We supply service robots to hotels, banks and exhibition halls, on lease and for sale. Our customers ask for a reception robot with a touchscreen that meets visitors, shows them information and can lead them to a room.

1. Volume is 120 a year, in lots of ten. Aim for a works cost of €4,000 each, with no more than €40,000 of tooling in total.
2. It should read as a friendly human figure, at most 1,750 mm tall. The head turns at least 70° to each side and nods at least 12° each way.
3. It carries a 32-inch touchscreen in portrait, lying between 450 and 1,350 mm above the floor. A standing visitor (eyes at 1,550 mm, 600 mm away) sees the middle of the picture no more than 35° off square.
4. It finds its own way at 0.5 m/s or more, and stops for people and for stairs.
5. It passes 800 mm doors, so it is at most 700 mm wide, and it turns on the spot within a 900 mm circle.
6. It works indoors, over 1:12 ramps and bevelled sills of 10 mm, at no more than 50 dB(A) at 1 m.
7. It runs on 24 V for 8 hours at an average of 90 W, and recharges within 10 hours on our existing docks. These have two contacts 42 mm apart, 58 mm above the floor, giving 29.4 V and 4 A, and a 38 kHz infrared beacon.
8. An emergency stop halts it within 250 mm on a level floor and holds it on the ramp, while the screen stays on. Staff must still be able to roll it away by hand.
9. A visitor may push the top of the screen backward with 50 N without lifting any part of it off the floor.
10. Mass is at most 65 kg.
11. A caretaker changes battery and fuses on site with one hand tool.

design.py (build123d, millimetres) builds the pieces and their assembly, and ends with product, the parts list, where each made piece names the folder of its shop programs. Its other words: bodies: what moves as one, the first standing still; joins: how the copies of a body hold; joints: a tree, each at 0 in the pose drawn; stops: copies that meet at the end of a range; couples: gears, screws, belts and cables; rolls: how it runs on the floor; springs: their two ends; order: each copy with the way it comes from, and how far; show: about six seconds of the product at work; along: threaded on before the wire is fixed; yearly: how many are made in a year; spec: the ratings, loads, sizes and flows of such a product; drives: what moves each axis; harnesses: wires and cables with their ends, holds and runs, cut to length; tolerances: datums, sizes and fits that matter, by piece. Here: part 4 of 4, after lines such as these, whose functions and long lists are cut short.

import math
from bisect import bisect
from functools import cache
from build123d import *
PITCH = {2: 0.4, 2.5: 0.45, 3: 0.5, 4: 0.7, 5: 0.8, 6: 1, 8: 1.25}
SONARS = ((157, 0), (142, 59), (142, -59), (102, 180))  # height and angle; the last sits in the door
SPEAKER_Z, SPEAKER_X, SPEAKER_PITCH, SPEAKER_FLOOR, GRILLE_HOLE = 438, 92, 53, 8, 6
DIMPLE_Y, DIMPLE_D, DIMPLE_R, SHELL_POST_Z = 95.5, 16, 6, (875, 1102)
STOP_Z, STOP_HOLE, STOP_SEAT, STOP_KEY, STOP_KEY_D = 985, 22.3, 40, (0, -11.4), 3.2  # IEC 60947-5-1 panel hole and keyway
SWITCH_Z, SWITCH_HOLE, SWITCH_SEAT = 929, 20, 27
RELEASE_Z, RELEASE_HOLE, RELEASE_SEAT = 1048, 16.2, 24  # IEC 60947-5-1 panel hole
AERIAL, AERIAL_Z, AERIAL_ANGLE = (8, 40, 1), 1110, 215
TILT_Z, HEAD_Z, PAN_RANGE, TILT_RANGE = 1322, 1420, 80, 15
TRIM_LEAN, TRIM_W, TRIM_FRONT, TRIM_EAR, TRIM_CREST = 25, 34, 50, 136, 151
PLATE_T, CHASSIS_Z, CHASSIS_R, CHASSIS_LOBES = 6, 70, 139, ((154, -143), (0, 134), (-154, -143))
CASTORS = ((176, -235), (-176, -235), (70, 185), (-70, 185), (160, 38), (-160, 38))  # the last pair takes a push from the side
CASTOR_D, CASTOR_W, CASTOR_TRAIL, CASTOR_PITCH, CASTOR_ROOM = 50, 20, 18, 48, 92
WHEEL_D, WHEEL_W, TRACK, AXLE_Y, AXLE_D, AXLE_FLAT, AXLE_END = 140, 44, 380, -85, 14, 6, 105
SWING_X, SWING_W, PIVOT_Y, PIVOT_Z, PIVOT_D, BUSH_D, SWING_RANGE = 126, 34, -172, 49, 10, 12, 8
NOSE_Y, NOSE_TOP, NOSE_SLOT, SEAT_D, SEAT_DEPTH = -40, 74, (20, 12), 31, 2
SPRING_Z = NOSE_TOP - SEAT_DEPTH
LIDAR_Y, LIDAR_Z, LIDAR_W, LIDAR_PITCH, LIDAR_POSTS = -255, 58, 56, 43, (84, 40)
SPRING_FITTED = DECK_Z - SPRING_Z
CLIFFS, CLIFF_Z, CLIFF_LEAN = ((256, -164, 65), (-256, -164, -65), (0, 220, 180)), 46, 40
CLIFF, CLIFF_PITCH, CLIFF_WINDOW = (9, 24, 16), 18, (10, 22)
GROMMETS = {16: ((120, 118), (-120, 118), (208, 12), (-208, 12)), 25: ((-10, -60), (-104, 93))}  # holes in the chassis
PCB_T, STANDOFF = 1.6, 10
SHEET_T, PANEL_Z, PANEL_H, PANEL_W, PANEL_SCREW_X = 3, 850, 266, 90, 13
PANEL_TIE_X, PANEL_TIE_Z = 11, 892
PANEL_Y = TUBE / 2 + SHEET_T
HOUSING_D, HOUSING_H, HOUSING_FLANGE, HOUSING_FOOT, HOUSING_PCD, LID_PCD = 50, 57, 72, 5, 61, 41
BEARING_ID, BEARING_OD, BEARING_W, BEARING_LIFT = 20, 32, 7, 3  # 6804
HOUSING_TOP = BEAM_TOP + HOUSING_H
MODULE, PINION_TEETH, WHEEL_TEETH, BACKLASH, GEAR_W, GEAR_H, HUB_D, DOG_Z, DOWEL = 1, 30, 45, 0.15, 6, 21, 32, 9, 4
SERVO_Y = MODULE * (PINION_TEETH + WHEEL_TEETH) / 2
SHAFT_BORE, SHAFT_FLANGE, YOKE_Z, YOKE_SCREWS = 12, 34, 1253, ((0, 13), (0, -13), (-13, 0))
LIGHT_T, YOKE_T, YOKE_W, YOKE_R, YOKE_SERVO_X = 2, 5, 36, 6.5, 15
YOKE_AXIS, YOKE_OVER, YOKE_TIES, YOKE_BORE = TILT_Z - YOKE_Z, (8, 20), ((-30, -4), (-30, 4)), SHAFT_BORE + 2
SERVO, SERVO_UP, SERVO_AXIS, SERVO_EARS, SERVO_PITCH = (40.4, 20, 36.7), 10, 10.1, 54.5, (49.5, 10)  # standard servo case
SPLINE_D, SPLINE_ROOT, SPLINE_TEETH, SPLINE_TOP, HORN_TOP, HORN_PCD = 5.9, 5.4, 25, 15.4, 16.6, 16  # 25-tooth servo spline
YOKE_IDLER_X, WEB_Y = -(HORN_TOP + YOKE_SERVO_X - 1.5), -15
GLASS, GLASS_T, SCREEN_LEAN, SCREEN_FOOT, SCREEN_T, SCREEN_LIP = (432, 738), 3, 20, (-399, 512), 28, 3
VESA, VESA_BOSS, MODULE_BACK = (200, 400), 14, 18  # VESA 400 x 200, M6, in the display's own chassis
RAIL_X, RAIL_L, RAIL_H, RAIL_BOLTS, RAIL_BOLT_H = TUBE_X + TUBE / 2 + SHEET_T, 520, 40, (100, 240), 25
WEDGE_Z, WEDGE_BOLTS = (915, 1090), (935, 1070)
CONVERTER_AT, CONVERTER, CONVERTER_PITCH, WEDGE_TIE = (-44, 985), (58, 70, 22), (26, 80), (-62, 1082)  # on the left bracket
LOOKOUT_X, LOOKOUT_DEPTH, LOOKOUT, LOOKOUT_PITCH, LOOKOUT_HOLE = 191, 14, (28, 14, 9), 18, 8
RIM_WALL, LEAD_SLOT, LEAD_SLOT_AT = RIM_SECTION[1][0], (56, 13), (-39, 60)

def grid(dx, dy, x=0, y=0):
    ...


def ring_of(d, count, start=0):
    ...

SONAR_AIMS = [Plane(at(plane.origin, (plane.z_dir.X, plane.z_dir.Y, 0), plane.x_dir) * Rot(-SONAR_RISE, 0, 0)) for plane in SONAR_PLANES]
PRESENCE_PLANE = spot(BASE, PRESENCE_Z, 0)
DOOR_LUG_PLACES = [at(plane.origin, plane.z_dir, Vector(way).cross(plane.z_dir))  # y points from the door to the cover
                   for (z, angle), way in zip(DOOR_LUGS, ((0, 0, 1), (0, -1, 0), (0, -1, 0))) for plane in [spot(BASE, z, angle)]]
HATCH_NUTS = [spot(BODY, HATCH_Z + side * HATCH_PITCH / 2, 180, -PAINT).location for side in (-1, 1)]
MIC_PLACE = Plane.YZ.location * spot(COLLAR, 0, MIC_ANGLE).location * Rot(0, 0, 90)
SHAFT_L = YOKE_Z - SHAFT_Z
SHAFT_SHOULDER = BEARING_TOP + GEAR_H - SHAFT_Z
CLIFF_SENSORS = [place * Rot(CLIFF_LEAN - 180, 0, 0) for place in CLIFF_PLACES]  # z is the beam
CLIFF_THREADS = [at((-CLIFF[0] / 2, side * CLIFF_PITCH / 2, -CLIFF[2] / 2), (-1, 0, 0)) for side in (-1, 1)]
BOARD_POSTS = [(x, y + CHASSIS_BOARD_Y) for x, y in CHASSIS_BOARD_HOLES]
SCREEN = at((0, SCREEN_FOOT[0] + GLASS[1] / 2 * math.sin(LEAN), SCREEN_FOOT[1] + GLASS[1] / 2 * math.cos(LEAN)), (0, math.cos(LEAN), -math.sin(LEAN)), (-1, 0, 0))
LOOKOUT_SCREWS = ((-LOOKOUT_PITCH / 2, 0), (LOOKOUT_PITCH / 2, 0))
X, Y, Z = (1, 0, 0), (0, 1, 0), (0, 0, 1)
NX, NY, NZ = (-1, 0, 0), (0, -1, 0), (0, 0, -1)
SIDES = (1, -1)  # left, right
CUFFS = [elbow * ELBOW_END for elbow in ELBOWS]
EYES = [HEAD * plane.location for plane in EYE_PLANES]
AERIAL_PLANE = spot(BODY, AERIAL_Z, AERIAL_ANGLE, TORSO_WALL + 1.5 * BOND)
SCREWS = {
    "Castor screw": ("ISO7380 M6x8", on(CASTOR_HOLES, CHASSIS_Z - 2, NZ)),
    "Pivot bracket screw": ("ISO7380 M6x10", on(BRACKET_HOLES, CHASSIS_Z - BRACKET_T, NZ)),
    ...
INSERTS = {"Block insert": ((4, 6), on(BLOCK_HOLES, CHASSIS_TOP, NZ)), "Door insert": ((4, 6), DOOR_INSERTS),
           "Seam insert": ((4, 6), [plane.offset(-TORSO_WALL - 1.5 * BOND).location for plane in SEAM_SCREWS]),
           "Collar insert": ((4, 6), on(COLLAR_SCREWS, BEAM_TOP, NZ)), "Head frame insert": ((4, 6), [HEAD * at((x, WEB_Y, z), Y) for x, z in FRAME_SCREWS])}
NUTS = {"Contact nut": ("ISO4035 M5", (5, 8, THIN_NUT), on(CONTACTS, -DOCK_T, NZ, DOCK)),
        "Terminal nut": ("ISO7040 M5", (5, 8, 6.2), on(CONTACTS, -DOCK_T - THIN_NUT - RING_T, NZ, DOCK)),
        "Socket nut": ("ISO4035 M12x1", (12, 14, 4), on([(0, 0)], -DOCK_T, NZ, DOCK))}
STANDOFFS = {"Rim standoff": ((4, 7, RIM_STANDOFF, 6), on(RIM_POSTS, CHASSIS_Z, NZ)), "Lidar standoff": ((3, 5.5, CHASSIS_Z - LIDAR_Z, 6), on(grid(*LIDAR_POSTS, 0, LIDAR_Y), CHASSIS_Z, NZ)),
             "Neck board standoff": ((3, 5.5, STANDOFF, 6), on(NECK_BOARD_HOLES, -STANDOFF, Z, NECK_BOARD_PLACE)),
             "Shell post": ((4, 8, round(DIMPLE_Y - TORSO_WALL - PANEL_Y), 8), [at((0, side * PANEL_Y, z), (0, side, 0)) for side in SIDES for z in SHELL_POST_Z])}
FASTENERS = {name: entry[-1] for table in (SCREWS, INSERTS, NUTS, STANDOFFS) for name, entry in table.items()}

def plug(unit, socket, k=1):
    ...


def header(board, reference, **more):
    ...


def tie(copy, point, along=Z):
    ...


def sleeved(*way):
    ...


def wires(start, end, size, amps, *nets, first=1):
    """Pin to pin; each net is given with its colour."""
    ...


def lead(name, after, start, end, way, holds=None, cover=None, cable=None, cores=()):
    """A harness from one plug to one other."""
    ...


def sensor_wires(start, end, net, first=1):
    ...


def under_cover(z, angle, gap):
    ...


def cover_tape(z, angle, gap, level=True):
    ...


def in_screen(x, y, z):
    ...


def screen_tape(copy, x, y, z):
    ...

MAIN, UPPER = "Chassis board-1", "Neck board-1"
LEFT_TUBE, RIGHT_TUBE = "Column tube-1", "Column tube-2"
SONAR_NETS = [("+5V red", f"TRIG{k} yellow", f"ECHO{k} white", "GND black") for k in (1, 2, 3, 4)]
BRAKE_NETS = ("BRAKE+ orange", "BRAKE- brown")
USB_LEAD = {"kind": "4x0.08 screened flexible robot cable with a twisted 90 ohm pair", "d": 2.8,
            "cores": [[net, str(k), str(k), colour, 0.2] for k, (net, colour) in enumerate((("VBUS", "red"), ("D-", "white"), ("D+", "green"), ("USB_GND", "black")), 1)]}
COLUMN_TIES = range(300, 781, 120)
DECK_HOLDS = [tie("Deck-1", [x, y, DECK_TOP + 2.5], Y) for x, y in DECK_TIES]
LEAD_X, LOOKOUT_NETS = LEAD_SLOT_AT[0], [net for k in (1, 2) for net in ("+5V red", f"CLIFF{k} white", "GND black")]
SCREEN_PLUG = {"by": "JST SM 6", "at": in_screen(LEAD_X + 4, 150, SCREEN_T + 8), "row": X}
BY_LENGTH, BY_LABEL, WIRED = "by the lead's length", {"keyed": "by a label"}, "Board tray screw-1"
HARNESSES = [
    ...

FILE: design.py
    {"name": "Right deck", "after": WIRED,
     "ends": {"j8": header(MAIN, "J8"), "driver": plug("Motor driver", "brakes"), "brake": plug("Hub motor brake", "coil", 2)},
     "holds": {"front": DECK_HOLDS[0], "rear": DECK_HOLDS[1]},
     "runs": [sleeved("j8", 85, [-72, 48, 226], "rear", 80, "front"), sleeved("front", 165, [-86, -105, 175], [-105, -88, 112], "brake"),
              sleeved("front", 260, [-72, -100, 190], [-30, -48, 125], [-10, -54, 84], [-10, -54, 66], [-10, -40, 54], "driver")],
     "wires": [*wires("j8", "driver", "AWG24 silicone", 0.8, "HOLD+ red", "HOLD- black"), *wires("j8", "brake", "AWG24 silicone", 0.4, *BRAKE_NETS, first=4)]},
    # It is taped into the cover on the bench, and its one plug goes in through the door once the cover is down.
    {"name": "Cover", "after": "Presence sensor-1",
     "ends": {"board": header(MAIN, "J7", after="Hatch screw-1"), "presence": plug("Presence sensor", "data"),
              **{name: plug("Ultrasonic module", "data", k) | {"keyed": BY_LENGTH} for k, name in enumerate(("middle", "left", "right"), 1)}},
     "holds": {"side": cover_tape(295, -105, 4), "trunk": cover_tape(280, -62, 4), "brow": cover_tape(262, -22, 4), "far": cover_tape(250, 30, 3),
               **{name + " tape": cover_tape(z + 65, angle, 3, False) for name, (z, angle) in zip(("middle", "left", "right"), SONARS)}},
     "runs": [sleeved("board", 185, [-45, 60, 265], [-100, 65, 292], "side", 106, under_cover(284, -84, 12), "trunk"),
              sleeved("trunk", 105, under_cover(270, -42, 12), "brow"), sleeved("trunk", 122, under_cover(250, -52, 18), "right tape", 150, [-150, -172, 165], [-160, -178, 135], "right"),
              ["brow", 105, under_cover(280, -3, 20), "presence"], sleeved("brow", 92, under_cover(252, -6, 16), "middle tape", 145, [30, -205, 170], [35, -175, 150], "middle"),
              sleeved("brow", 134, under_cover(258, 5, 20), "far", 120, under_cover(240, 50, 18), "left tape", 150, [150, -172, 165], [160, -178, 135], "left")],
     "wires": [*[wire for k, name in enumerate(("middle", "left", "right")) for wire in wires("board", name, "AWG26", 0.02, *SONAR_NETS[k], first=4 * k + 1)],
               *wires("board", "presence", "AWG26", 0.02, "+5V red", "NEAR white", "GND black", first=13)]},
    lead("Lookout", WIRED, header(MAIN, "J10", keyed=BY_LENGTH), SCREEN_PLUG | {"on": "Screen back-1", "out": list(SCREEN.y_axis.direction), "mates": "Screen.plug", "after": "Rail bolt-1"},
         [150, [16, 45, 245], [10, -10, 268], "t1", 135, [16, -34, 356], "t2", 125, "t3", 125, "t4", 125, "t5", 120, [8, -36, 838], "panel", 260, [8, -58, 925], [0, -85, 990], [0, -115, 998], [30, -160, 1018]],
         {f"t{k}": tie(LEFT_TUBE, [28, -17.2, z + 10]) for k, z in enumerate(COLUMN_TIES, 1)} | {"panel": tie("Column panel-2", [PANEL_TIE_X, -PANEL_Y - 2.2, PANEL_TIE_Z])},
         "braid", cores=wires("a", "b", "AWG26", 0.03, *LOOKOUT_NETS)),
    {"name": "Screen", "after": "Display module-1",
     "ends": {"plug": SCREEN_PLUG | {"on": "Screen back-1", "out": list(-SCREEN.y_axis.direction), "mates": "Lookout.b", "after": "Rail bolt-1"},
              **{name: plug("Lookout sensor", "data", k) | {"keyed": BY_LENGTH} for k, name in enumerate(("left", "right"), 1)}},
     "holds": {"back": screen_tape("Screen back-1", LEAD_X, 100, SCREEN_T + 1.7), "hump": screen_tape("Display module-1", -52, 10, MODULE_BACK + 1.7),
               "fork": screen_tape("Display module-1", -52, -160, MODULE_BACK + 1.7),
               **{name + " tape": screen_tape("Display module-1", side * 140, -335, MODULE_BACK + 1) for name, side in (("left", -1), ("right", 1))}},
     "runs": [sleeved("plug", 41, "back", 100, in_screen(LEAD_X, 62, 25), "hump", 175, "fork"),
              *[["fork", length, name + " tape", 60, in_screen(side * 148, -362, 19), name] for name, side, length in (("left", -1, 210), ("right", 1, 290))]],
     "wires": [*sensor_wires("plug", "left", "CLIFF1"), *sensor_wires("plug", "right", "CLIFF2", 4)]},
    {"name": "Column", "after": WIRED,
     "ends": {"supply": header(MAIN, "J4", keyed=BY_LENGTH), "coils": header(MAIN, "J3"), "neck": header(UPPER, "J1", keyed=BY_LENGTH, after="Neck board screw-1"),
              "switch": {"on": "Main switch body-1", "by": "spade 4.8", "at": [0, DIMPLE_Y - 22, SWITCH_Z], "out": NY, "row": Z, "pitch": 7},
              "release": {"on": "Brake release body-1", "by": "ferrule", "at": [4.5, DIMPLE_Y - 18, RELEASE_Z], "out": X, "row": Z, "pitch": 7},
              "stop": {"on": "Emergency stop contacts-1", "by": "ferrule", "at": [0, DIMPLE_Y - 35, STOP_Z - 10], "out": NZ, "row": X, "pitch": 9}},  # two contacts, 1-2 and 3-4
     "holds": {**{f"t{k}": tie(RIGHT_TUBE, [-28, 19, z]) for k, z in enumerate(COLUMN_TIES, 1)}, "panel": tie("Column panel-1", [-PANEL_TIE_X, PANEL_Y + 4, PANEL_TIE_Z])},
     "runs": [["supply", 120, "t1"], ["coils", 135, "t1"], sleeved("t1", 135, [-16, 35, 356], "t2", 125, "t3", 125, "t4", 125, "t5", 125, [-14, 35, 838], "panel"),
              ["panel", 115, [8, 26, 935], "switch"], ["panel", 135, [-30, 40, 930], "stop"], ["panel", 225, [-4, 26, 945], [40, 48, 985], [48, 74, 1028], "release"],
              ["panel", 170, [-38, 45, 975], [-34, 68, 1008], "neck"]],
     "wires": [*wires("supply", "neck", "AWG18", 3, "AUX red", "GND black", "HEAD orange"), *wires("coils", "switch", "AWG22", 0.1, "KEY orange", "SWITCHED white"),
               *wires("coils", "stop", "AWG22", 0.05, "ON yellow", "RUN1 violet", "RUN1 grey", "RUN2 blue", first=3), *wires("coils", "release", "AWG22", 0.8, "SPARE red", "RELEASE brown", first=7)]},
    lead("Network", WIRED, plug("Navigation computer", "lan"), plug("Android computer", "lan") | {"after": "Computer screw-1"},
         [300, [-15, -60, 76], [-18, -60, 190], "t1", 135, [-16, -34, 356], "t2", 125, "t3", 125, "t4", 125, "t5", 115, [-18, -36, 840]],
         {f"t{k}": tie(RIGHT_TUBE, [-28, -17.2, z + 10]) for k, z in enumerate(COLUMN_TIES, 1)}, cable={"kind": "Cat6 patch cable", "d": 4, "amps": 0.05}),
    # It is tied to the column before the skirt comes down, and pushed onto the speaker's tabs through the hatch.
    lead("Speaker", WIRED, {"on": "Speaker-1", "by": "spade 2.8", "at": [SPEAKER_X - 13, 32, SPEAKER_Z], "out": Y, "row": Z, "pitch": 8, "after": "@cover"},
         plug("Android computer", "speaker") | {"after": "Computer screw-1"}, [175, [55, 75, 460], [52, 30, 515], "t1", 125, "t2", 125, "t3", 160, [55, -20, 800], [22, -36, 830], [22, -36, 846]],
         {f"t{k}": tie(LEFT_TUBE, [51.8, -10, z - 10]) for k, z in enumerate(COLUMN_TIES[2:], 1)}, "twisted", cores=wires("a", "b", "AWG24", 0.8, "SPK+ red", "SPK- black")),
    lead("Computer", "Neck board screw-1", header(UPPER, "J3"), plug("Android computer", "board"), [155, [-50, 55, 1085], [-58, 25, 1145], "t", 105, [-48, -25, 1085]],
         {"t": tie(RIGHT_TUBE, [-52.3, 0, 1125])}, "braid", cores=wires("a", "b", "AWG22", 0.5, "LOGIC red", "GND black", "TX white", "RX green")),
    lead("Converter", "Neck board screw-1", header(UPPER, "J2"), plug("Display converter", "in"), [145, [48, 60, 1095], [58, 25, 1145], "t", 115, [64, -24, 1085]],
         {"t": tie(LEFT_TUBE, [52.3, 0, 1125])}, "braid", cores=wires("a", "b", "AWG20", 2.5, "SCREEN red", "GND black")),
    lead("Display supply", "Neck board screw-1", plug("Display converter", "out"), plug("Display module", "power") | {"after": "Rail bolt-1"},
         [100, [66, -42, 1072], "t", 315, [32, -80, 1078], [0, -82, 1042], [0, -110, 1028], [0, -180, 985]],
         {"t": tie("Screen bracket-1", [RAIL_X - SHEET_T / 2, WEDGE_TIE[0], WEDGE_Z[1] + 2.3], Y)}, "braid", cores=wires("a", "b", "AWG20", 2, "PANEL red", "GND black")),
    *[lead(name, "Chest screw-1", plug("Android computer", name.lower()), plug("Display module", name.lower()) | {"after": "Rail bolt-1"}, [length, [side * 17, -110, 1012], [side * 22, -182, 972]],
           cable={"kind": kind, "d": d, "amps": 0.2}) for name, side, kind, d, length in (("Video", -1, "HDMI cable", 5, 200), ("Touch", 1, "USB cable", 4, 210))],
    lead("Pan servo", "Beam screw-1", header(UPPER, "J4"), {"on": "Servo case-1", "by": "lead", "at": [SERVO_AXIS, SERVO_Y, HOUSING_TOP + SHEET_T - 22], "out": X, "row": Y, "pitch": 1.6},
         [165, [18, 56, 1100], [30, 52, 1180]], cover="bonded", cores=wires("a", "b", "AWG22", 1, "SERVO red", "GND brown", "PAN orange")),
    {"name": "Head", "after": "Beam screw-1",
     "ends": {"board": header(UPPER, "J5", fitted_in_place=True), "computer": plug("Android computer", "camera"), "camera": plug("Camera", "data"),
              "servo": {"on": "Servo case-2", "by": "lead", "at": [YOKE_SERVO_X - 22, 0, TILT_Z + SERVO_AXIS], "out": Z, "row": Y, "pitch": 1.6},
              "left": header("Eye board-1", "J1", keyed="either eye"), "right": header("Eye board-2", "J1", keyed="either eye")},
     "holds": {"column": tie(RIGHT_TUBE, [-17, -4, 1135]), "fork": {"at": [-5, 0, 1266], "along": [-0.5, 0, 0.9]}, "yoke": tie("Yoke-1", [YOKE_IDLER_X + YOKE_T + 2.4, 0, TILT_Z + YOKE_TIES[0][0]]),
               "head": tie("Head bracket-1", [YOKE_IDLER_X + 0.9, 0, 1362])},
     "runs": [["board", 105, [-20, 50, 1095], [-14, 20, 1122], "column"], ["computer", 125, [-12, -32, 1105], "column"],
              sleeved("column", 140, [0, 0, 1175], [0, 0, 1250], "fork", 33, "yoke", 76, [-17, 0, TILT_Z], "head"), ["fork", 105, [-5, 16, 1288], [-7, 19, 1325], [-7, 9, 1344], "servo"],
              ["head", 175, [-12, -25, 1377], [25, -62, 1385], "left"], ["head", 160, [-22, -25, 1377], [-35, -62, 1385], "right"], ["head", 125, [-16, -14, 1392], [-8, -42, 1368], "camera"]],
     "wires": [*wires("board", "servo", "AWG22", 1, "SERVO red", "GND brown", "TILT orange"),
               *wires("board", "left", "AWG28 silicone", 0.04, "+5V red", "EYES>GND blue", first=4), *wires("board", "right", "AWG28 silicone", 0.04, "+5V red", "EYES>GND blue", first=6)],
     "cables": [{"from": "computer", "to": "camera", **USB_LEAD}]},
    lead("Aerial", "Beam screw-1", plug("Android computer", "aerial"),
         {"on": "Aerial-1", "by": "lead", "at": list(AERIAL_PLANE.from_local_coords((0, 0, -AERIAL[2] - 1.5))), "out": list(-AERIAL_PLANE.y_dir)},
         [275, [-25, -52, 1100], [-72, -35, 1105], [-85, 40, 1070]], cable={"kind": "coax", "d": 1.8, "amps": 0.05}),
    lead("Microphones", "@collar", plug("Microphone array", "data"), plug("Android computer", "mic"), [205, [38, -55, 1190], [36, -46, 1100]], cable=USB_LEAD),
]


# ---------------------------------------------------------------- product

WHITE, SILVER, BLACK, ZINC = "#f4f2f0 paint", "#b4b5b7 paint", "black paint", "zinc steel"
STEEL, STRONG, SHEET, FREE_CUT, ALU, ALU_SHEET = "mild steel S235", "structural steel S355", "steel DC01", "free-cutting steel 11SMnPb30", "aluminium 6061-T6", "aluminium 5052-H32"
COVER_BLOCKS = [f"{end} {side} cover block" for end in ("Front", "Rear") for side in ("left", "right")]
LUGS = ["Door lug", "Left door lug", "Right door lug"]
DOOR_BLOCKS = ["Left door block", "Right door block", *LUGS]
STRIPS = ["Left seam strip", "Right seam strip"]
BEZELS = [f"{side} sonar bezel" for side in ("Middle", "Left", "Right", "Rear")]
MADE = (
    ("ABS", WHITE, "Base cover", "Service door", "Base rim", "Chest shell", "Back shell", "Face shell", "Rear head shell", "Cuff", "Skirt hatch"),
    ("ABS", SILVER, "Collar", "Neck"),
    ("ABS", "black plastic", *COVER_BLOCKS, *DOOR_BLOCKS, "Collar block", "Dock block", "Speaker holder", "Camera holder"),
    ("ABS", "white plastic", "Head frame"),
    ("PA6", WHITE, "Skirt", "Left upper arm", "Right upper arm"),
    ("PA12", WHITE, "Head trim"),
    ("PA12", "white plastic", *STRIPS),
    ("resin", SILVER, "Elbow"),
    ("resin", "black plastic", *BEZELS),
    ("acrylic", SILVER, "Ear disc"),
    ("acrylic", "opal white plastic", "Eye ring"),
    ("acrylic", "black plastic", "Pupil"),
    (FREE_CUT, "blackened steel", "Pan pinion"),
    ("brass C360", "brass", "Pan gear", "Idler sleeve"),
    ("brass C360", "nickel", "Dock contact"),
    (STEEL, BLACK, "Chassis plate", "Deck", "Column foot", "Column tube", "Column bush", "Column seat", "Column shelf", "Column panel", "Column head", "Screen bracket"),
    (STRONG, BLACK, "Shoulder beam"),
    (STRONG, ZINC, "Axle cap", "Head bracket", "Arm bracket"),
    (STEEL, ZINC, "Pivot bracket", "Servo plate", "Spring cap", "Nut bar"),
    (SHEET, BLACK, "Slot baffle", "Battery tray", "Battery strap", "Battery stop", "Screen rail"),
    (SHEET, ZINC, "Lidar plate", "Cliff bracket"),
    (FREE_CUT, ZINC, "Deck post", "Spring rod"),
    ("stainless steel 303", "stainless steel", "Pivot pin", "Neck shaft"),
    ("spring steel", "blackened steel", "Spring"),
    (ALU, "aluminium", "Swing arm", "Neck housing", "Bearing spacer", "Yoke"),
    (ALU_SHEET, "aluminium", "Wrist plate", "Board tray"),
    (ALU_SHEET, WHITE, "Screen back"),
    ("aluminium 1050-H14", "aluminium", "Band"),
    ("aluminium 6063-T6", WHITE, "Long rim", "Short rim", "Lower rim"),
    ("rubber NR", "black rubber", "Bump stop", "Rebound buffer"),
    ("rubber EPDM", "black rubber", "Setting block"),
    ("foam", "black foam", "Battery pad", "Glazing tape"),
    ("FR4", "green", "Chassis board", "Neck board", "Eye board"),
)


def bought(name, material, finish, grams, *threads):
    return {"bought": name, "material": material, "finish": finish, "grams": grams, **({"threads": list(threads)} if threads else {})}


def thread(male, d, z0, z1, x=0, y=0, pitch=None):
    return {"male": male, "d": d, "pitch": pitch or PITCH[d], "from": [x, y, z0], "to": [x, y, z1]}


HUB_MOTOR = "gearless hub motor 5.5 inch 24 V 100 W, 4 N m rated, 12 N m peak, with Hall sensors, 1024-line encoder and spring-applied 4 N m brake"
CASTOR = "swivel castor with 50 mm non-marking rubber wheel, 70 high, plate 60 x 60, 40 kg"
SERVO_NAME = "hobby servo standard 65 g, digital, 270 deg, 3.2 N m, with potentiometer"
STOP_NAME = "emergency stop switch for a 22 mm hole, latching 40 mm mushroom head, 2 NC, 24 V 3 A"
SWITCH_NAME = "snap-in rocker switch for a round 20 mm hole, on-off, 30 V 6 A"
RELEASE_NAME = "flush momentary push button switch for a 16 mm hole, 1 NO, screw terminals, 36 V 2 A"
DISPLAY = "open-frame touch display 31.5 inch 1920 x 1080, 24 V 47 W, with bonded toughened glass"
PIECES = {name: {"folder": name.lower().replace(" ", "_"), "material": material, "finish": finish} for material, finish, *names in MADE for name in names} | {
    "Castor plate": bought(CASTOR, "zinc steel", ZINC, 86),
    "Castor fork": bought(CASTOR, "zinc steel", ZINC, 93),
    "Castor wheel": bought(CASTOR, "rubber", "grey", 33),
    "Hub motor stator": bought(HUB_MOTOR, "steel", "steel", 1150),
    "Hub motor brake": bought(HUB_MOTOR, "steel", "steel", 450),
    "Hub motor rotor": bought(HUB_MOTOR, "aluminium", BLACK, 850),
    "Tyre": bought(HUB_MOTOR, "rubber", "black rubber", 280),
    "Pivot bush": bought("flanged plain bush 10 x 12 x 10, flange 18, plastic", "filled pa6 with solid lubricant", "dark grey plastic", 0.7),
    "Idler bush": bought("flanged plain bush 6 x 8 x 4, flange 12, plastic", "filled pa6 with solid lubricant", "dark grey plastic", 0.2),
    "Cable bush": bought("plain bush 12 x 14 x 5, nylon", "pa6", "white plastic", 0.2),
    "Pin clip": {"bought": "DIN6799 8"},
    "Circlip": bought("shaft circlip DIN 471 20 x 1.2, groove 19 x 1.3", "spring steel", "blackened steel", 1.3) | {"flexible": True},
    "Neck bearing outer ring": {"bought": "BEARING 6804"},
    "Neck bearing inner ring": {"bought": "BEARING 6804"},
    **{name: bought(f"hardened dowel pin {DOWEL} m6 x {length}, steel, ISO 8734", "hardened steel, 60 HRC", "ground steel", round(0.0985 * length, 2))
       for name, length in (("Stop pin", 20), ("Cross pin", 20), ("Tilt stop pin", 10))},
    "Servo washer": {"bought": "ISO7089 M3"},
    "Shell washer": {"bought": "ISO7089 M4"},
    **{name: bought(f"rubber grommet for a {d} hole in 6 mm plate, bore {d - 4}", "rubber", "black rubber", round(0.09 * d, 1)) for name, d in zip(("Grommet", "Large grommet"), GROMMETS)},
    "Chassis board standoff": {"bought": f"STANDOFF M3x{STANDOFF}"},
    "Rivet nut": bought("blind rivet nut M5, flat head, sheet 3-5.5, steel", "zinc steel", ZINC, 2.2, thread(False, 5, -9, -14.5)),
    "Rail nut": {"bought": "CLINCH M6"},
    "Lidar": bought("single-line lidar scanner 905 nm, 12 m, 5 V 1.2 W", "PC", "black plastic", 110, *[thread(False, 3, 0, 6, x, y) for x, y in grid(LIDAR_PITCH, LIDAR_PITCH)]),
    "Motor driver": bought("two-channel hub motor driver 24 V, 2 x 15 A, CAN, with a 1 A brake output", "aluminium", "dark grey paint", 420),
    "Battery": bought("lithium-ion battery pack 25.2 V 30 Ah, with protection board and thermistor, 30 A", "PVC", "blue plastic", 5500),
    "Navigation computer": bought("fanless navigation computer with inertial sensor, 9 to 36 V, 10 W", "aluminium", "aluminium", 380),
    "Android computer": bought("fanless Android computer with audio amplifier, Wi-Fi on an SMA socket, 9 to 36 V, 10 W", "ABS", "dark grey plastic", 300),
    "Ultrasonic module": bought("ultrasonic ranging module, two 16 mm transducers, 5 V 0.1 W", "aluminium", "grey", 9),
    "Presence sensor": bought("infrared presence sensor module, 2 m, 5 V 0.1 W", "ABS", "black plastic", 12),
    "Cliff sensor": bought("infrared distance sensor module, 20 to 150 mm, analog, 5 V 0.1 W", "ABS", "black plastic", 4,
                           *[{"male": False, "d": 3, "pitch": PITCH[3], "from": list(place.position), "to": list(place.position + Vector(CLIFF[0], 0))} for place in CLIFF_THREADS]),
    "Lookout sensor": bought("time-of-flight distance sensor module, 50 to 1300 mm, pulse-width output at 100 Hz, 5 V 0.15 W", "ABS", "black plastic", 4,
                             *[thread(False, 3, -RIM_WALL, -RIM_WALL - LOOKOUT[2], x, y) for x, y in LOOKOUT_SCREWS]),
    "Dock receiver": bought("infrared receiver module for a dock's beacon, 38 kHz, 5 V 0.01 W", "ABS", "black plastic", 1),
    "Display converter": bought("buck-boost DC-DC converter module, 18 to 36 V in, 24 V 3 A out", "aluminium", "aluminium", 150),
    "Microphone array": bought("linear four-microphone array, USB, 5 V 0.5 W", "ABS", "black plastic", 9),
    "Camera": bought("camera module 2 megapixel, pinhole lens, USB, 5 V 0.8 W", "ABS", "black plastic", 8),
    "Aerial": bought("self-adhesive dipole antenna 2.4 and 5 GHz, with coaxial lead and SMA plug", "FR4", "black plastic", 1),
    "Speaker": bought("2.5 inch loudspeaker with square flange, 25 deep, 8 ohm, 5 W", "zinc steel", BLACK, 138),
    "Touch glass": bought(DISPLAY, "glass", "#141416 paint", 2390),
    "Display module": bought(DISPLAY, "galvanised steel", ZINC, 3400, *[thread(False, 6, SCREEN_T - LIGHT_T, MODULE_BACK - 2, x, y) for x, y in grid(*VESA)]),
    "Servo case": bought(SERVO_NAME, "pa6, glass-filled", "black plastic", 63),
    "Servo output": bought(SERVO_NAME, "steel", "steel", 2, thread(False, 3, SPLINE_TOP, SPLINE_TOP - 6.5)),
    "Servo horn": bought(SERVO_NAME, "aluminium", "aluminium", 3, *[thread(False, 3, HORN_TOP, HORN_TOP - 3, x, y) for x, y in ring_of(HORN_PCD, 4)]),
    "Emergency stop body": bought(STOP_NAME, "pa6", "yellow plastic", 14, thread(True, 22, -13, -0.5, pitch=1.5)),
    "Emergency stop button": bought(STOP_NAME, "pa6", "red plastic", 14),
    "Emergency stop nut": bought(STOP_NAME, "pa6", "grey plastic", 2, thread(False, 22, 0, 6, pitch=1.5)),
    "Emergency stop contacts": bought(STOP_NAME, "pa6", "grey plastic", 28),
    "Main switch body": bought(SWITCH_NAME, "pa6", "black plastic", 4.1),
    "Main switch rocker": bought(SWITCH_NAME, "pc", "black plastic", 1.6),
    "Brake release body": bought(RELEASE_NAME, "brass, nickel-plated", "nickel", 12, thread(True, 16, -14, -0.5, pitch=1)),
    "Brake release button": bought(RELEASE_NAME, "brass, nickel-plated", "nickel", 4),
    "Brake release nut": bought(RELEASE_NAME, "brass, nickel-plated", "nickel", 3, thread(False, 16, 0, 3, pitch=1)),
    "Charging socket": bought("DC barrel socket, panel 5.5 x 2.5, M12, 30 V 5 A", "brass, nickel-plated", "nickel", 8, thread(True, 12, -14, 0, pitch=1)),
    **{name: {"bought": entry[0]} for name, entry in (SCREWS | NUTS).items()},
    "Socket nut": bought("panel nut M12 x 1, 14 across flats", "brass, nickel-plated", "nickel", 2, thread(False, 12, 0, 4, pitch=1)),
    **{name: {"bought": f"INSERT M{d}x{length}"} for name, ((d, length), _) in INSERTS.items()},
    **{name: bought(f"hexagon standoff M{d} x {length}, male-female, stud {stud}, {flats} across flats, zinc-plated steel", "zinc steel", ZINC, round(0.0066 * flats**2 * length, 1),
                    thread(True, d, 0, -stud), thread(False, d, length, length - 2 * d - 1))
       for name, ((d, flats, length, stud), _) in STANDOFFS.items()},
}


def named(name, *numbers):
    return [f"{name}-{k}" for k in numbers or range(1, len(FASTENERS.get(name, [0])) + 1)]


def all_of(*names):
    return [copy for name in names for copy in named(name)]


def put(names, way=None, travel=40):
    names = [names] if isinstance(names, str) else names
    return {"put": names} | ({} if way is None else {"from": list(Vector(way)), "travel": travel})


def drive_in(*names, only=(), travel=None):
    """Steps that bring fasteners in along their axes; those that point the same way share a step."""
    steps = []
    for name in names:
        ways = {}
        for k, place in enumerate(FASTENERS[name], 1):
            if k in only or not only:
                ways.setdefault(tuple(round(v, 5) + 0 for v in place.z_axis.direction), []).append(f"{name}-{k}")
        reach = travel or (float(SCREWS[name][0].split("x")[1]) + 2 if name in SCREWS else 12)
        steps += [put(some, way, reach) for way, some in ways.items()]
    return steps


def group(name, *steps):
    return {"group": name, "steps": list(steps)}


def out_of(place):
    return place.z_axis.direction


def drive_steps(k, side):
    name = f"drive {k}"
    return [group(name, put(f"Swing arm-{k}"), put(f"Pivot bush-{2 * k - 1}", X, 12), put(f"Pivot bush-{2 * k}", NX, 12),
                  put([f"Hub motor stator-{k}", f"Hub motor brake-{k}", f"Hub motor rotor-{k}", f"Tyre-{k}"], NZ), put(f"Axle cap-{k}", NZ), *drive_in("Axle cap screw", only=(2 * k - 1, 2 * k))),
            put("@" + name, NZ, 160), put(f"Pivot pin-{k}", (side, 0, 0), 50)]


def sonar_steps(k):
    name, out = f"sonar {k}", SONAR_AIMS[k - 1].z_dir
    return [group(name, put(BEZELS[k - 1] + "-1"), put(f"Ultrasonic module-{k}", -out, 20)), put("@" + name, out, 45)]


def lug_steps(k):
    name = LUGS[k - 1]
    return [group(name, put(name + "-1"), *drive_in("Door insert", only=[k + 2])), put("@" + name, -out_of(DOOR_LUG_PLACES[k - 1]))]


def strip_steps(k, side):
    name = STRIPS[k - 1]
    return [group(name, put(name + "-1"), *drive_in("Seam insert", only=range(3 * k - 2, 3 * k + 1))), put("@" + name, (-side, 0, 0))]


def cliff_steps(k):
    name, pair = f"drop sensor {k}", (2 * k - 1, 2 * k)
    return [group(name, put(f"Cliff bracket-{k}"), put(f"Cliff sensor-{k}", CLIFF_SENSORS[k - 1].x_axis.direction, 12), *drive_in("Cliff sensor screw", only=pair)),
            put("@" + name, NZ), *drive_in("Cliff bracket screw", only=pair)]


def arm_steps(k, side):
    name, three = ("Left", "Right")[k - 1], range(3 * k - 2, 3 * k + 1)
    return [group(name + " arm", put(name + " upper arm-1"), put(named("Rivet nut", *three), (-side, 0, 0), 20), put(f"Arm bracket-{k}", (-side, 0, 0)), *drive_in("Shoulder screw", only=three),
                  put(f"Elbow-{k}", NZ, 20), put(f"Cuff-{k}", out_of(CUFFS[0]), 20), put(f"Wrist plate-{k}", out_of(CUFFS[0]), 10), *drive_in("Wrist screw", only=range(4 * k - 3, 4 * k + 1))),
            put(f"@{name} arm", Z, 60), *drive_in("Arm bolt", only=(2 * k - 1, 2 * k))]


BOARD_STANDOFFS = named("Chassis board standoff", *range(1, len(BOARD_POSTS) + 1))
BEHIND, UP_SCREEN = out_of(SCREEN), SCREEN.y_axis.direction
ORDER = [
    put("Chassis plate-1"),
    *[put([f"Castor plate-{k}", f"Castor fork-{k}", f"Castor wheel-{k}"], NZ) for k in range(1, len(CASTORS) + 1)], *drive_in("Castor screw"),
    put(named("Pivot bracket", 1, 2), NZ), *drive_in("Pivot bracket screw", "Lidar standoff"),
    group("lidar", put("Lidar plate-1"), put("Lidar-1", Z), *drive_in("Lidar screw")), put("@lidar", NZ, 45), *drive_in("Lidar plate screw"),
    *[step for k in range(1, len(CLIFFS) + 1) for step in cliff_steps(k)],
    put("Slot baffle-1", Z), *drive_in("Baffle screw"), put("Motor driver-1", NZ), *drive_in("Driver screw"), put("Navigation computer-1", NZ), *drive_in("Navigation computer screw"),

    group("dock", put("Dock block-1"), put(named("Dock contact", 1, 2), Y, 20), *drive_in("Contact nut"), put("Charging socket-1", Y, 25), *drive_in("Socket nut", travel=15),
          put(named("Dock receiver", 1, 2), NY, 30), *drive_in("Receiver screw")),
    put("@dock", NZ), *drive_in("Dock screw"), put(named("Grommet", 1, 2, 3, 4), Z, 12), put(named("Large grommet", 1, 2), Z, 12),
    put("Battery tray-1", Z), group("strap", put("Battery strap-1"), put(named("Battery pad", 1, 2, 3), Y)), put("@strap", Z), *drive_in("Strap screw"),
    *[step for k, name in enumerate(COVER_BLOCKS + DOOR_BLOCKS[:2], 1) for step in (
        group(name, put(name + "-1"), *drive_in("Block insert", only=[k]), *drive_in("Door insert", only=[k - 4])), put("@" + name, Z), *drive_in("Cover screw", only=[k]))],
    put(named("Deck post", 1, 2, 3, 4), Z), *drive_in("Post screw"), put("Deck-1", Z), *drive_in("Deck screw"),
    put(named("Spring rod", 1, 2), NZ, 160), *drive_in("Rod screw"), put(named("Bump stop", 1, 2), NZ, 70), put(named("Spring", 1, 2), NZ, 160),
    *drive_steps(1, 1), *drive_steps(2, -1), put(named("Pin clip", 1, 2, 3, 4), NZ, 20),
    put(named("Rebound buffer", 1, 2), NZ, 10), put(named("Spring cap", 1, 2), NZ), *drive_in("Spring cap screw", "Rim standoff"),
    group("column", put("Column foot-1"), put(named("Column tube", 1, 2), Z), put("Column seat-1", Z, 820), put("Column shelf-1", Z, 350),
          put(named("Column bush", 1, 2), X), put(named("Column bush", 3, 4), NX), put("Column head-1", Z), put("Column panel-1", Y), put("Column panel-2", NY)),
    put("@column", Z), *drive_in("Column screw"),
    group("board", put("Board tray-1"), put(BOARD_STANDOFFS, NZ, 12), put("Chassis board-1", Z), *drive_in("Chassis board screw", travel=60)), put("@board", Y, 140), *drive_in("Board tray screw"),
    *drive_in("Terminal nut"),
    group("skirt", put("Skirt-1"), {"put": ["Nut bar-1"], "path": [[0, 0, 5], [-60, 0, 0], [0, 0, -40]]}, {"put": ["Nut bar-2"], "path": [[0, 0, 5], [60, 0, 0], [0, 0, -40]]},
          group("speaker", put("Speaker holder-1"), {"put": ["Speaker-1"], "path": [[0, 4, 0], [-30, 0, 0]]}, *drive_in("Speaker screw")), {"put": ["@speaker"], "path": [[-85, 0, 0], [0, 0, -150]]},
          *[put(f"Rivet nut-{k}", out_of(nut), 20) for k, nut in enumerate(HATCH_NUTS, 7)]),
    group("cover", put("Base cover-1"), *[step for k in (1, 2, 3) for step in lug_steps(k) + sonar_steps(k)],
          put("Presence sensor-1", -PRESENCE_PLANE.z_dir, 15), put("Band-1", Z), put("@skirt", Z), *drive_in("Skirt screw")),
    put("@cover", Z, 1100), put("Skirt hatch-1", Y), *drive_in("Hatch screw"), put("Base rim-1", NZ, 80), *drive_in("Rim screw"),
    put("Battery-1", Y, 340), put("Battery stop-1", Y), *drive_in("Battery stop screw"), group("door", put("Service door-1"), *sonar_steps(4)), put("@door", Y, 190), *drive_in("Door screw"),
    *[step for k, side in enumerate(SIDES, 1) for step in (
        group(f"bracket {k}", put(f"Screen bracket-{k}"), put(named("Rail nut", 2 * k - 1, 2 * k), (-side, 0, 0), 10)), put(f"@bracket {k}", (side, 0, 0)))],
    *drive_in("Bracket bolt"), put("Display converter-1", X), *drive_in("Converter screw"),
    put("Android computer-1", NY), *drive_in("Computer screw", "Neck board standoff"), put("Neck board-1", Y), *drive_in("Neck board screw"),
    *drive_in("Shell post"),
    group("neck", put("Neck housing-1"), put(["Neck bearing outer ring-1", "Neck bearing inner ring-1"], Z, 60), put("Bearing spacer-1", Z, 50),
          put(["Neck bearing outer ring-2", "Neck bearing inner ring-2"], Z, 15),
          put(named("Stop pin", 1, 2), Z, 12), put("Shoulder beam-1", NZ), *drive_in("Housing screw"), put("Servo plate-1", Z), *drive_in("Servo plate screw"),
          group("shaft", put("Neck shaft-1"), put("Pan gear-1", NZ, 85), put("Cross pin-1", NY, 15)), put("@shaft", Z, 70), put("Circlip-1", NZ, 12),
          put(["Servo case-1", "Servo output-1"], Z, 60), put(named("Servo washer", 1, 2, 3, 4), Z, 20), *drive_in("Pan servo screw"), put("Pan pinion-1", Z), *drive_in("Pinion screw"),
          group("yoke", put("Yoke-1"), put(named("Tilt stop pin", 1, 2), NX, 8), put("Cable bush-1", NZ, 8)), put("@yoke", Z), *drive_in("Yoke screw"),
          put(["Servo case-2", "Servo output-2", "Servo horn-1"], X), put(named("Servo washer", 5, 6, 7, 8), X, 5), *drive_in("Tilt servo screw"),
          group("tilt", put("Head bracket-1"), put("Idler bush-1", X, 8)), put("@tilt", Z, 50), put("Idler sleeve-1", NX, 8), *drive_in("Idler screw"), *drive_in("Horn screw")),
    put("@neck", Z), *drive_in("Beam screw"),
    *arm_steps(1, 1), *arm_steps(2, -1),
    *[step for k in (1, 2) for step in (group(f"collar block {k}", put(f"Collar block-{k}"), *drive_in("Collar insert", only=(k, k + 2))), put(f"@collar block {k}", Z))], *drive_in("Collar screw"),
    group("collar", put("Collar-1"), put("Microphone array-1", -out_of(MIC_PLACE), 10), put("Neck-1", Z, 20)), put("@collar", Z, 300),
    group("face", put("Face shell-1"),
          *[step for k, eye in enumerate(EYES, 1) for step in (put(f"Eye ring-{k}", -out_of(eye), 10), put(f"Pupil-{k}", out_of(eye), 15), put(f"Eye board-{k}", -out_of(eye), 10))], *drive_in("Eye screw"),
          put("Camera holder-1", Y, 20), put("Camera-1", Y, 30), *drive_in("Camera screw"),
          group("head frame", put("Head frame-1"), *drive_in("Head frame insert")), put("@head frame", Y, 70)),
    put("@face", NY, 130), *drive_in("Head frame screw"), put("Ear disc-1", X, 15), put("Ear disc-2", NX, 15),
    group("back of the head", put("Rear head shell-1"), put("Head trim-1", out_of(Rot(-TRIM_LEAN, 0, 0)), 150)), put("@back of the head", Y, 90), *drive_in("Head screw"),
    group("chest", put("Chest shell-1"), *strip_steps(1, 1), *strip_steps(2, -1)), put("@chest", NY, 300), put(named("Shell washer", 1, 2), NY), *drive_in("Chest screw"),
    group("screen", put("Long rim-1"), put("Short rim-1", UP_SCREEN), put("Lower rim-1", -UP_SCREEN), put("Long rim-2", X),
          put(named("Lookout sensor", 1, 2), UP_SCREEN, 20), *drive_in("Lookout screw"),
          put(named("Setting block", 1, 2), -BEHIND), put("Glazing tape-1", -BEHIND), put(["Touch glass-1", "Display module-1"], -BEHIND, 60),
          put("Screen back-1", BEHIND), *drive_in("Screen back screw"),
          put(named("Screen rail", 1, 2), BEHIND), *drive_in("VESA screw")),
    put("@screen", -BEHIND, 80), *drive_in("Rail bolt"),
    group("back", put("Back shell-1"), put("Aerial-1", -AERIAL_PLANE.z_dir, 10), put(["Emergency stop body-1", "Emergency stop button-1"], Y, 30), put("Emergency stop nut-1", NY, 15), put("Emergency stop contacts-1", NY, 10),
          put(["Main switch body-1", "Main switch rocker-1"], Y, 35), put(["Brake release body-1", "Brake release button-1"], Y, 35), put("Brake release nut-1", NY, 25)),
    put("@back", Y, 120), put(named("Shell washer", 3, 4), Y), *drive_in("Back shell screw", "Seam screw"),
]

HANDS = (("left", 1, 1), ("right", 2, -1))
BODIES = {"frame": ["Chassis plate-1"]}
JOINTS = []
# The suspension is drawn at ride height; the lower half of its range is droop, which only a dip in the floor allows.
for hand, k, side in HANDS:
    BODIES[hand + " swing arm"] = [f"Swing arm-{k}", f"Axle cap-{k}", f"Hub motor stator-{k}", f"Hub motor brake-{k}", *named("Pivot bush", 2 * k - 1, 2 * k), *named("Axle cap screw", 2 * k - 1, 2 * k)]
    BODIES[hand + " wheel"] = [f"Hub motor rotor-{k}", f"Tyre-{k}"]
    JOINTS += [{"name": hand + " suspension", "type": "hinge", "on": "frame", "moves": hand + " swing arm", "at": [side * SWING_X, PIVOT_Y, PIVOT_Z], "axis": X, "range": [-SWING_RANGE, SWING_RANGE]},
               {"name": hand + " wheel", "type": "hinge", "on": hand + " swing arm", "moves": hand + " wheel", "at": [side * TRACK / 2, AXLE_Y, WHEEL_D / 2], "axis": X}]
for k, (x, y) in enumerate(CASTORS, 1):
    BODIES |= {f"castor fork {k}": [f"Castor fork-{k}"], f"castor wheel {k}": [f"Castor wheel-{k}"]}
    JOINTS += [{"name": f"castor swivel {k}", "type": "hinge", "on": "frame", "moves": f"castor fork {k}", "at": [x, y, CHASSIS_Z - 8], "axis": Z},
               {"name": f"castor wheel {k}", "type": "hinge", "on": f"castor fork {k}", "moves": f"castor wheel {k}", "at": [x, y + CASTOR_TRAIL, CASTOR_D / 2], "axis": X}]
BODIES |= {
    "neck": [*all_of("Neck shaft", "Circlip", "Pan gear", "Cross pin", "Yoke", "Cable bush", "Yoke screw", "Tilt servo screw", "Idler sleeve", "Idler screw"), *named("Neck bearing inner ring", 1, 2), "Servo case-2",
             *named("Tilt stop pin", 1, 2), *named("Servo washer", 5, 6, 7, 8)],
    "pan pinion": ["Pan pinion-1", "Pinion screw-1", "Servo output-1"],
    "head": [*all_of("Head bracket", "Servo horn", "Horn screw", "Idler bush", "Head frame", "Head frame screw", "Head frame insert", "Face shell", "Rear head shell", "Head screw", "Head trim",
                     "Eye screw", "Camera holder", "Camera", "Camera screw"), "Servo output-2", *[copy for name in ("Ear disc", "Eye ring", "Pupil", "Eye board") for copy in named(name, 1, 2)]],
    "stop button": ["Emergency stop button-1"],
    "rocker": ["Main switch rocker-1"],
    "release button": ["Brake release button-1"],
}
JOINTS += [
    # The head's ranges are the controller's; its stop pins stand a few degrees further on.
    {"name": "head pan", "type": "hinge", "on": "frame", "moves": "neck", "at": [0, 0, HOUSING_TOP - HOUSING_H / 2], "axis": Z, "range": [-PAN_RANGE, PAN_RANGE]},
    {"name": "pan pinion", "type": "hinge", "on": "frame", "moves": "pan pinion", "at": [0, SERVO_Y, HOUSING_TOP + SERVO_UP], "axis": Z},
    {"name": "head tilt", "type": "hinge", "on": "neck", "moves": "head", "at": [0, 0, TILT_Z], "axis": X, "range": [-TILT_RANGE, TILT_RANGE]},
    {"name": "stop button", "type": "slide", "on": "frame", "moves": "stop button", "at": [0, DIMPLE_Y + 9, STOP_Z], "axis": NY, "range": [0, 5]},
    {"name": "main switch", "type": "hinge", "on": "frame", "moves": "rocker", "at": [0, DIMPLE_Y, SWITCH_Z], "axis": NX, "range": [0, 20]},
    {"name": "brake release", "type": "slide", "on": "frame", "moves": "release button", "at": [0, DIMPLE_Y, RELEASE_Z], "axis": NY, "range": [0, 2]},
]

JOINS = [
    # MIG fillets on the column, TIG on the mitres of the screen's rim
    *[[tube, plate, "weld"] for tube in named("Column tube", 1, 2) for plate in ("Column foot-1", "Column head-1", "Column seat-1", "Column shelf-1", *named("Column panel", 1, 2))],
    *[[bush, f"Column tube-{k}", "weld"] for k in (1, 2) for bush in named("Column bush", 2 * k - 1, 2 * k)],
    *[[long, short, "weld"] for long in named("Long rim", 1, 2) for short in ("Short rim-1", "Lower rim-1")],
    *[["Glazing tape-1", other, "glue"] for other in ("Touch glass-1", *named("Long rim", 1, 2), "Short rim-1", "Lower rim-1")],
    *[[standoff, "Board tray-1", "press"] for standoff in BOARD_STANDOFFS],  # these and the rail nuts are clinched: the sheet flows into their groove
    *[[name + "-1", "Base cover-1", "glue"] for name in COVER_BLOCKS + LUGS],
    # The bezels are bedded in silicone; cut free, each comes out with its module and enough lead to unplug it.
    *[join for k, name in enumerate(BEZELS, 1) for join in ([name + "-1", "Service door-1" if name == BEZELS[-1] else "Base cover-1", "glue"], [f"Ultrasonic module-{k}", name + "-1", "glue"])],
    # The knurled inserts are melted into their holes, not pressed in cold
    *[[insert, name + "-1", "press"] for insert, name in (*zip(named("Block insert"), COVER_BLOCKS + DOOR_BLOCKS), *zip(named("Door insert"), DOOR_BLOCKS))],
    *[[insert, f"Collar block-{k}", "press"] for k in (1, 2) for insert in named("Collar insert", k, k + 2)],
    *[[insert, "Head frame-1", "press"] for insert in named("Head frame insert")],
    *[join for k, name in enumerate(STRIPS, 1) for join in ([name + "-1", "Chest shell-1", "glue"], *[[insert, name + "-1", "press"] for insert in named("Seam insert", 3 * k - 2, 3 * k - 1, 3 * k)])],
    *[[nut, "Skirt-1", "crimp"] for nut in named("Rivet nut", 7, 8)],
    *[join for hand, k, _ in HANDS for arm in [hand.title() + " upper arm-1"] for join in (
        [f"Pivot bush-{2 * k - 1}", f"Swing arm-{k}", "press"], [f"Pivot bush-{2 * k}", f"Swing arm-{k}", "press"],
        [f"Rail nut-{2 * k - 1}", f"Screen bracket-{k}", "press"], [f"Rail nut-{2 * k}", f"Screen bracket-{k}", "press"],
        [f"Pin clip-{2 * k - 1}", f"Pivot pin-{k}", "snap"], [f"Pin clip-{2 * k}", f"Pivot pin-{k}", "snap"],
        [f"Bump stop-{k}", f"Spring rod-{k}", "glue"], [f"Rebound buffer-{k}", f"Spring cap-{k}", "glue"],
        *[[nut, arm, "crimp"] for nut in named("Rivet nut", 3 * k - 2, 3 * k - 1, 3 * k)],
        [f"Nut bar-{k}", "Skirt-1", "glue"],  # only tacked, until the skirt's screws clamp it
        [f"Elbow-{k}", arm, "glue"], [f"Cuff-{k}", f"Elbow-{k}", "glue"],
        [f"Collar block-{k}", "Collar-1", "glue"], [f"Setting block-{k}", "Lower rim-1", "glue"],
        [f"Stop pin-{k}", "Neck housing-1", "press"], [f"Tilt stop pin-{k}", "Yoke-1", "press"],
        [f"Neck bearing inner ring-{k}", "Neck shaft-1", "press"],  # a push fit on js6, held along the shaft by gear and circlip
        [f"Ear disc-{k}", "Head frame-1", "glue"], [f"Eye ring-{k}", "Face shell-1", "glue"], [f"Pupil-{k}", f"Eye ring-{k}", "glue"])],
    ["Presence sensor-1", "Base cover-1", "glue"], ["Speaker holder-1", "Skirt-1", "glue"], *[[pad, "Battery strap-1", "glue"] for pad in named("Battery pad", 1, 2, 3)],
    ["Microphone array-1", "Collar-1", "glue"], ["Neck-1", "Collar-1", "glue"], ["Main switch body-1", "Back shell-1", "snap"], ["Aerial-1", "Back shell-1", "glue"],
    ["Cross pin-1", "Neck shaft-1", "press"], ["Cross pin-1", "Pan gear-1", "press"], ["Circlip-1", "Neck shaft-1", "snap"], ["Idler bush-1", "Head bracket-1", "press"], ["Cable bush-1", "Yoke-1", "press"],
    ["Head frame-1", "Face shell-1", "glue"], ["Camera holder-1", "Face shell-1", "glue"], ["Head trim-1", "Rear head shell-1", "glue"],
]

product = {
    "name": "Reception robot with touchscreen",
    "yearly": 120,
    "pieces": PIECES,
    "bodies": BODIES,
    "joins": JOINS,
    "joints": JOINTS,
    "stops": [{"joint": hand + " suspension", "at": way * SWING_RANGE, "between": [f"Swing arm-{k}", f"{stop}-{k}"]} for hand, k, _ in HANDS for way, stop in ((1, "Bump stop"), (-1, "Rebound buffer"))],
    "springs": [{"copy": f"Spring-{k}", "from": [hand + " swing arm", [side * SWING_X, NOSE_Y, SPRING_Z]], "to": ["frame", [side * SWING_X, NOSE_Y, SPRING_Z + SPRING_FITTED]]} for hand, k, side in HANDS],
    "couples": [{"follows": "pan pinion", "drive": "head pan", "ratio": -WHEEL_TEETH / PINION_TEETH, "between": ["Pan pinion-1", "Pan gear-1"]}],
    "drives": [*[{"joint": hand + " wheel", "by": [f"Hub motor stator-{k}", f"Hub motor rotor-{k}"], "rated": 4, "peak": 12, "speed": 490, "brake": True} for hand, k, _ in HANDS],
               {"joint": "head pan", "by": ["Servo case-1", "Servo output-1"], "rated": 1.4, "peak": 4.3, "speed": 60, "brake": False},
               {"joint": "head tilt", "by": ["Servo case-2", "Servo output-2"], "rated": 1, "peak": 3.2, "speed": 30, "brake": False}],
    "rolls": {"along": NY, "wheels": [*[[hand + " wheel", f"Tyre-{k}"] for hand, k, _ in HANDS], *[[f"castor wheel {k}", f"Castor wheel-{k}"] for k in range(1, len(CASTORS) + 1)]]},
    "harnesses": HARNESSES,
    "order": ORDER,
    "tolerances": {"Neck housing": {"general": "ISO 2768-mK", "datums": [[HOUSING_PCD / 2, 0, 0], [BEARING_OD / 2, 0, HOUSING_H / 2]], "features": [{"at": [BEARING_OD / 2, 0, HOUSING_H / 2], "size": "H7"}]},
                   "Neck shaft": {"general": "ISO 2768-mK", "datums": [[SHAFT_FLANGE / 2 - 2, 0, SHAFT_SHOULDER], [BEARING_ID / 2, 0, SHAFT_L / 2]], "features": [{"at": [BEARING_ID / 2, 0, SHAFT_L / 2], "size": "js6"}]},
                   # The cross pin's hole is reamed through both at assembly; here each piece's program reams its own share
                   "together": [["Pan gear", "Neck shaft"]]},
    "show": [{"move": {"roll": 450}, "seconds": 1.6}, {"move": {"head pan": 50}, "seconds": 1}, {"move": {"head pan": -45, "head tilt": -10}, "seconds": 1.7},
             {"move": {"head pan": 0, "head tilt": 14}, "seconds": 1}, {"move": {"head tilt": 0}, "seconds": 0.6}, {"light": True, "seconds": 0.6}],
    "spec": {"grams": 55000, "volts": 24, "watts": 90, "run_hours": 8, "size": [600, None, 1556],
             "loads": [{"on": "Short rim-1", "newtons": 50, "way": Y}]},
}
